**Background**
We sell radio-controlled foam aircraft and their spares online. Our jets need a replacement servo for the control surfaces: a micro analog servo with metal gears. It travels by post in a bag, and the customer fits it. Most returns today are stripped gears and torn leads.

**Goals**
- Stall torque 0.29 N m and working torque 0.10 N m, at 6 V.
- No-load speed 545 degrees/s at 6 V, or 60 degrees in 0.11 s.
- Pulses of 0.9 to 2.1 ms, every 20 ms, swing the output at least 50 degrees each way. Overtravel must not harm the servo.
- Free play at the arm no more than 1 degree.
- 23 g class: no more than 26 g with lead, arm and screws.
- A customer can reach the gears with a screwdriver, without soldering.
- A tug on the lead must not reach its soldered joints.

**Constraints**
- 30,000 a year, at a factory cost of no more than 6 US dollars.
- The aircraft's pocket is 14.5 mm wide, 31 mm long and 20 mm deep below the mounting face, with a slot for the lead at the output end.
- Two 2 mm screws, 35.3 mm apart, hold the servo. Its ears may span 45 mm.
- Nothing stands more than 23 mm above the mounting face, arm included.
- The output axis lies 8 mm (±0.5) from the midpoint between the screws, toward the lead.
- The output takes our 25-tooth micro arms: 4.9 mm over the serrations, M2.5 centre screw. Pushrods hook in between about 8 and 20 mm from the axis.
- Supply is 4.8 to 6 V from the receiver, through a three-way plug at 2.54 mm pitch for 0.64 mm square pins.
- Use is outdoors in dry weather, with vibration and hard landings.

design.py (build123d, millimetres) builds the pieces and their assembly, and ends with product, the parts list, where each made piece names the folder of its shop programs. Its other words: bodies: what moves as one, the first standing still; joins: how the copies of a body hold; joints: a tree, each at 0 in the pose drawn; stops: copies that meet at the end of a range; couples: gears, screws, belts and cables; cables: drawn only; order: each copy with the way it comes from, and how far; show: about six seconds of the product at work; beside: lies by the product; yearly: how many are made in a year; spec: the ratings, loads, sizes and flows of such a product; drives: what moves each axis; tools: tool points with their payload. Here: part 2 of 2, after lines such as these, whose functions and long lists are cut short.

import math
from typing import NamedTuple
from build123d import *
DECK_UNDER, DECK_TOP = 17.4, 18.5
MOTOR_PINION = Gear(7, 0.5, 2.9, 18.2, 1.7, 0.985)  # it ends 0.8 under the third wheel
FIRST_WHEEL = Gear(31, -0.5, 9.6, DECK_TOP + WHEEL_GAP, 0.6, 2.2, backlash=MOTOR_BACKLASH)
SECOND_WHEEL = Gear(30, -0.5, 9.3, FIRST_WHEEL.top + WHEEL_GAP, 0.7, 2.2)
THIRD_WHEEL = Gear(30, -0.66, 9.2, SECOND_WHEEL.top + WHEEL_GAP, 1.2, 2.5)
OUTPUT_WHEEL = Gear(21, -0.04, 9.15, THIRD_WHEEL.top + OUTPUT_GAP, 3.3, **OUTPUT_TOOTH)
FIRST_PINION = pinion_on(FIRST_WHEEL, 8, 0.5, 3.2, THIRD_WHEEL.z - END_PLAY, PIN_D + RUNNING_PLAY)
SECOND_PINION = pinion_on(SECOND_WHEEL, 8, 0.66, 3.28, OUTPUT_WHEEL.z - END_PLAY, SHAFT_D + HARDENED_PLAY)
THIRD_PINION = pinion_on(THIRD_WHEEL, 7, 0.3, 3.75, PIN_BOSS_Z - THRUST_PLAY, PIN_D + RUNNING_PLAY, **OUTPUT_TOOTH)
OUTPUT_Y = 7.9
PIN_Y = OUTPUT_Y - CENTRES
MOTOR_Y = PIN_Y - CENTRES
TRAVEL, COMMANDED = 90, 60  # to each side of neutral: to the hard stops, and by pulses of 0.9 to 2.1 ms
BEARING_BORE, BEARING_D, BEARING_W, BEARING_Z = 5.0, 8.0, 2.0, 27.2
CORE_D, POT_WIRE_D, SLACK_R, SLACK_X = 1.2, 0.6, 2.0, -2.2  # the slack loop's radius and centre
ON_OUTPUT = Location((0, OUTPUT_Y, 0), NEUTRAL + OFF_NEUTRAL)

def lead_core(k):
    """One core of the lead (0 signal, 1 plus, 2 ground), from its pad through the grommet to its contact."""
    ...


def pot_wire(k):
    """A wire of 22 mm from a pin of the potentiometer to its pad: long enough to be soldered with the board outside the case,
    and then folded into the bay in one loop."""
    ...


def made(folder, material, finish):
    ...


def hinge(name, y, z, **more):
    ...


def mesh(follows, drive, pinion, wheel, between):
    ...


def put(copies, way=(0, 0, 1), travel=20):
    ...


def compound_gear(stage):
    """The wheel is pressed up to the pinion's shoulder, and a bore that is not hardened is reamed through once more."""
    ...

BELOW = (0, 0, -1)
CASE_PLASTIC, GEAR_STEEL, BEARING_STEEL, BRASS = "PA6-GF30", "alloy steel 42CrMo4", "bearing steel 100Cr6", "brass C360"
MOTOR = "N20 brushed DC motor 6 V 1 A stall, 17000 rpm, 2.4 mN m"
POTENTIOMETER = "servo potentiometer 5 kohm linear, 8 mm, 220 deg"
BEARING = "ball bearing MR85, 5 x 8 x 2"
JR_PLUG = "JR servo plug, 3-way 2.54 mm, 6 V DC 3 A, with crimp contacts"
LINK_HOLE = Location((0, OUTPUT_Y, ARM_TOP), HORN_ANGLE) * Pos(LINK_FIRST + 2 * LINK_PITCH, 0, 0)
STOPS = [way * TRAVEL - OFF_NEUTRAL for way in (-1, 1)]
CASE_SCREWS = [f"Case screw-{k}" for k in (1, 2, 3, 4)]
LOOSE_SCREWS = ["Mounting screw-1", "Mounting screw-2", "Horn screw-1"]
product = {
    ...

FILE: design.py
    "pieces": {
        "Middle case": made("middle_case", CASE_PLASTIC, "#1c1c1e plastic"),
        "Top cover": made("top_cover", CASE_PLASTIC, "#1c1c1e plastic"),
        "Bottom cover": made("bottom_cover", CASE_PLASTIC, "#1c1c1e plastic"),
        "Horn": made("horn", "PA6", "#e4e4dc plastic"),
        "Output gear": made("output_gear", BRASS, "brass"),
        "Output shaft": made("output_shaft", BEARING_STEEL, "steel"),
        "Shaft bush": made("shaft_bush", "phosphor bronze", "bronze"),
        "Gear pin": made("gear_pin", BEARING_STEEL, "steel"),
        "Stop pin": made("stop_pin", "bolt steel 23MnB4", "steel"),
        "Motor pinion": made("motor_pinion", BRASS, "brass"),
        "First wheel": made("first_wheel", BRASS, "brass"),
        "Second wheel": made("second_wheel", BRASS, "brass"),
        "Third wheel": made("third_wheel", GEAR_STEEL, "steel"),
        "First pinion": made("first_pinion", GEAR_STEEL, "steel"),
        "Second pinion": made("second_pinion", GEAR_STEEL, "steel"),
        "Third pinion": made("third_pinion", GEAR_STEEL, "steel"),
        "Board": made("board", "FR4", "green"),
        "Insulating pad": made("insulating_pad", "PET", "#d8d2b8 plastic"),
        "Label": made("label", "PET", "#101012 plastic"),
        "Grommet": made("grommet", "TPE", "black rubber"),
        "Motor": {"bought": MOTOR, "material": "steel", "finish": "zinc steel", "grams": 5.9},
        "Motor shaft": {"bought": MOTOR, "material": "steel", "finish": "steel", "grams": 0.1},
        "Potentiometer": {"bought": POTENTIOMETER, "material": "PA6", "finish": "#c8642a plastic", "grams": 0.6},
        "Potentiometer rotor": {"bought": POTENTIOMETER, "material": "acetal (POM)", "finish": "white plastic", "grams": 0.1},
        "Bearing inner ring": {"bought": BEARING, "material": BEARING_STEEL, "finish": "steel", "grams": 0.1},
        "Bearing outer ring": {"bought": BEARING, "material": BEARING_STEEL, "finish": "steel", "grams": 0.2},
        "Case screw": {"bought": "TAPPING 1.4x24", "finish": "blackened steel"},
        "Horn screw": {"bought": "ISO7045 M2.5x5", "finish": "nickel"},
        "Mounting screw": {"bought": "flanged self-tapping screw 2 x 7, cross recess", "material": "steel", "finish": "nickel", "grams": 0.25},
        "Plug": {"bought": JR_PLUG, "material": "PA6", "finish": "#18181a plastic", "grams": 0.25},
        "Plug contact": {"bought": JR_PLUG, "material": "phosphor bronze", "finish": "brass", "grams": 0.06},
    },
    "bodies": {
        "case": ["Middle case-1"],
        "output": ["Output gear-1", "Output shaft-1", "Stop pin-1", "Bearing inner ring-1", "Horn-1", "Potentiometer rotor-1"],
        "third gear": ["Third wheel-1", "Third pinion-1"],
        "second gear": ["Second wheel-1", "Second pinion-1"],
        "first gear": ["First wheel-1", "First pinion-1"],
        "rotor": ["Motor shaft-1", "Motor pinion-1"],
    },
    "joins": [
        ["Motor-1", "Middle case-1", "glue"],
        ["Board-1", "Motor-1", "solder"],
        *[[copy, "Middle case-1", "press"] for copy in ("Gear pin-1", "Shaft bush-1", "Potentiometer-1")],
        ["Label-1", "Top cover-1", "glue"],
        ["Insulating pad-1", "Motor-1", "glue"],
        ["Motor pinion-1", "Motor shaft-1", "press"],
        *[[f"{stage} wheel-1", f"{stage} pinion-1", "press"] for stage in ("First", "Second", "Third")],
        *[[copy, "Output gear-1", "press"] for copy in ("Stop pin-1", "Bearing inner ring-1")],
        *[[copy, "Output shaft-1", "press"] for copy in ("Output gear-1", "Potentiometer rotor-1")],
        # The horn is pushed on its spline by hand, as it is packed; in use the horn screw holds it
        ["Horn-1", "Output gear-1", "press"],
    ],
    "joints": [
        hinge("output", OUTPUT_Y, BEARING_Z, range=STOPS),
        hinge("third gear", PIN_Y, THIRD_WHEEL.z),
        hinge("second gear", OUTPUT_Y, SECOND_WHEEL.z),  # it idles on the output shaft, not in the case
        hinge("first gear", PIN_Y, FIRST_WHEEL.z),
        hinge("rotor", MOTOR_Y, DECK_UNDER),
    ],
    "stops": [{"joint": "output", "at": at, "between": ["Stop pin-1", "Top cover-1"]} for at in STOPS],
    "couples": [
        mesh("third gear", "output", THIRD_PINION, OUTPUT_WHEEL, ["Third pinion-1", "Output gear-1"]),
        mesh("second gear", "third gear", SECOND_PINION, THIRD_WHEEL, ["Second pinion-1", "Third wheel-1"]),
        mesh("first gear", "second gear", FIRST_PINION, SECOND_WHEEL, ["First pinion-1", "Second wheel-1"]),
        mesh("rotor", "first gear", MOTOR_PINION, FIRST_WHEEL, ["Motor pinion-1", "First wheel-1"]),
    ],
    # 2.4 mN m and 17,000 rpm at 6 V, through 186.8 : 1 at 0.9 a mesh; it works at a third of its stall torque
    "drives": [{"joint": "output", "by": ["Motor-1", "Motor shaft-1"], "rated": 0.1, "peak": 0.29, "speed": 545, "brake": False}],
    "tools": [{"on": "Horn-1", "at": list(LINK_HOLE.position), "payload_kg": 0.65}],
    # Supply: 4.8 to 6 V from the receiver, 1 A at stall, by the plug (3 A) and the red and brown cores (26 AWG) to J1.
    # Logic: 3.3 V, 3 mA, from the regulator U3.
    # Command: pulses of 0.9 to 2.1 ms by the orange core to J1 and the comparators U1 and U2; they span 120 degrees and end 25 or more
    # short of the stops. Without pulses the motor gets no current.
    # Motor: its two tags are soldered in the board, across the bridge Q4 to Q7 (4 A).
    # Potentiometer: three wires to the pads RV1, fed from the 3.3 V divider, the wiper to U1.
    "cables": [
        *[{"d": CORE_D, "finish": f"{colour} plastic", "through": lead_core(k)} for k, colour in enumerate(("#ff9a1e", "#ee2a1c", "#542a26"))],
        *[{"d": POT_WIRE_D, "finish": f"{colour} plastic", "through": pot_wire(k)} for k, colour in enumerate(("green", "yellow", "red"))],
    ],
    "order": [
        {"put": ["Middle case-1"]},
        {"group": "motor", "steps": [{"put": ["Motor-1", "Motor shaft-1"]}, put(["Motor pinion-1"], travel=5), put(["Insulating pad-1"], BELOW, 5)]},
        put(["@motor"], BELOW),
        put(["Gear pin-1"]),
        put(["Shaft bush-1"]),
        # Pin, shaft and all teeth get 0.1 g of PAO gear grease, NLGI 2 with PTFE, as the gears are stacked
        put(["Output shaft-1"]),
        *compound_gear("First"),
        *compound_gear("Second"),
        *compound_gear("Third"),
        {"group": "output gear", "steps": [{"put": ["Output gear-1"]}, put(["Stop pin-1"], ON_OUTPUT.x_axis.direction, 5),
                                           put(["Bearing inner ring-1", "Bearing outer ring-1"], travel=10)]},
        # An anvil in the potentiometer's bay backs the shaft and holds its flat while the output gear is pressed on
        put(["@output gear"]),
        put(["Top cover-1"]),
        # The potentiometer comes with its wires on it, and is pressed in with the output gear's nose backed
        put(["Potentiometer-1", "Potentiometer rotor-1"], BELOW),
        # The board comes with the lead, its plug, the grommet and the three wires on it; here they are steps of their own
        put(["Board-1"], BELOW, 10),
        put(["Grommet-1"], (0, 1, 0), 6),
        put(["Bottom cover-1"], BELOW, 12),
        put(CASE_SCREWS, BELOW, 25),
        put(["Label-1"], travel=10),
        put(["Horn-1"], travel=10),
        put(["Plug-1", *[f"Plug contact-{k}" for k in (1, 2, 3)]], travel=10),
        put(LOOSE_SCREWS, travel=10),
    ],
    "show": [
        {"move": {"output": COMMANDED}, "seconds": 1.2},
        {"move": {"output": -COMMANDED}, "seconds": 1.8},
        {"move": {"output": 30}, "seconds": 1.2},
        {"move": {"output": -15}, "seconds": 0.9},
        {"move": {"output": 0}, "seconds": 0.9},
    ],
    "beside": LOOSE_SCREWS,
    "spec": {"grams": 23, "volts": 6, "watts": 6,
             "loads": [{"joint": "output", "newton_metres": 0.29}],
             "work": [{"drive": "output", "by": "motor", "out": "output", "travel": 2 * TRAVEL, "newtons": 100, "rated": 290}]},
}
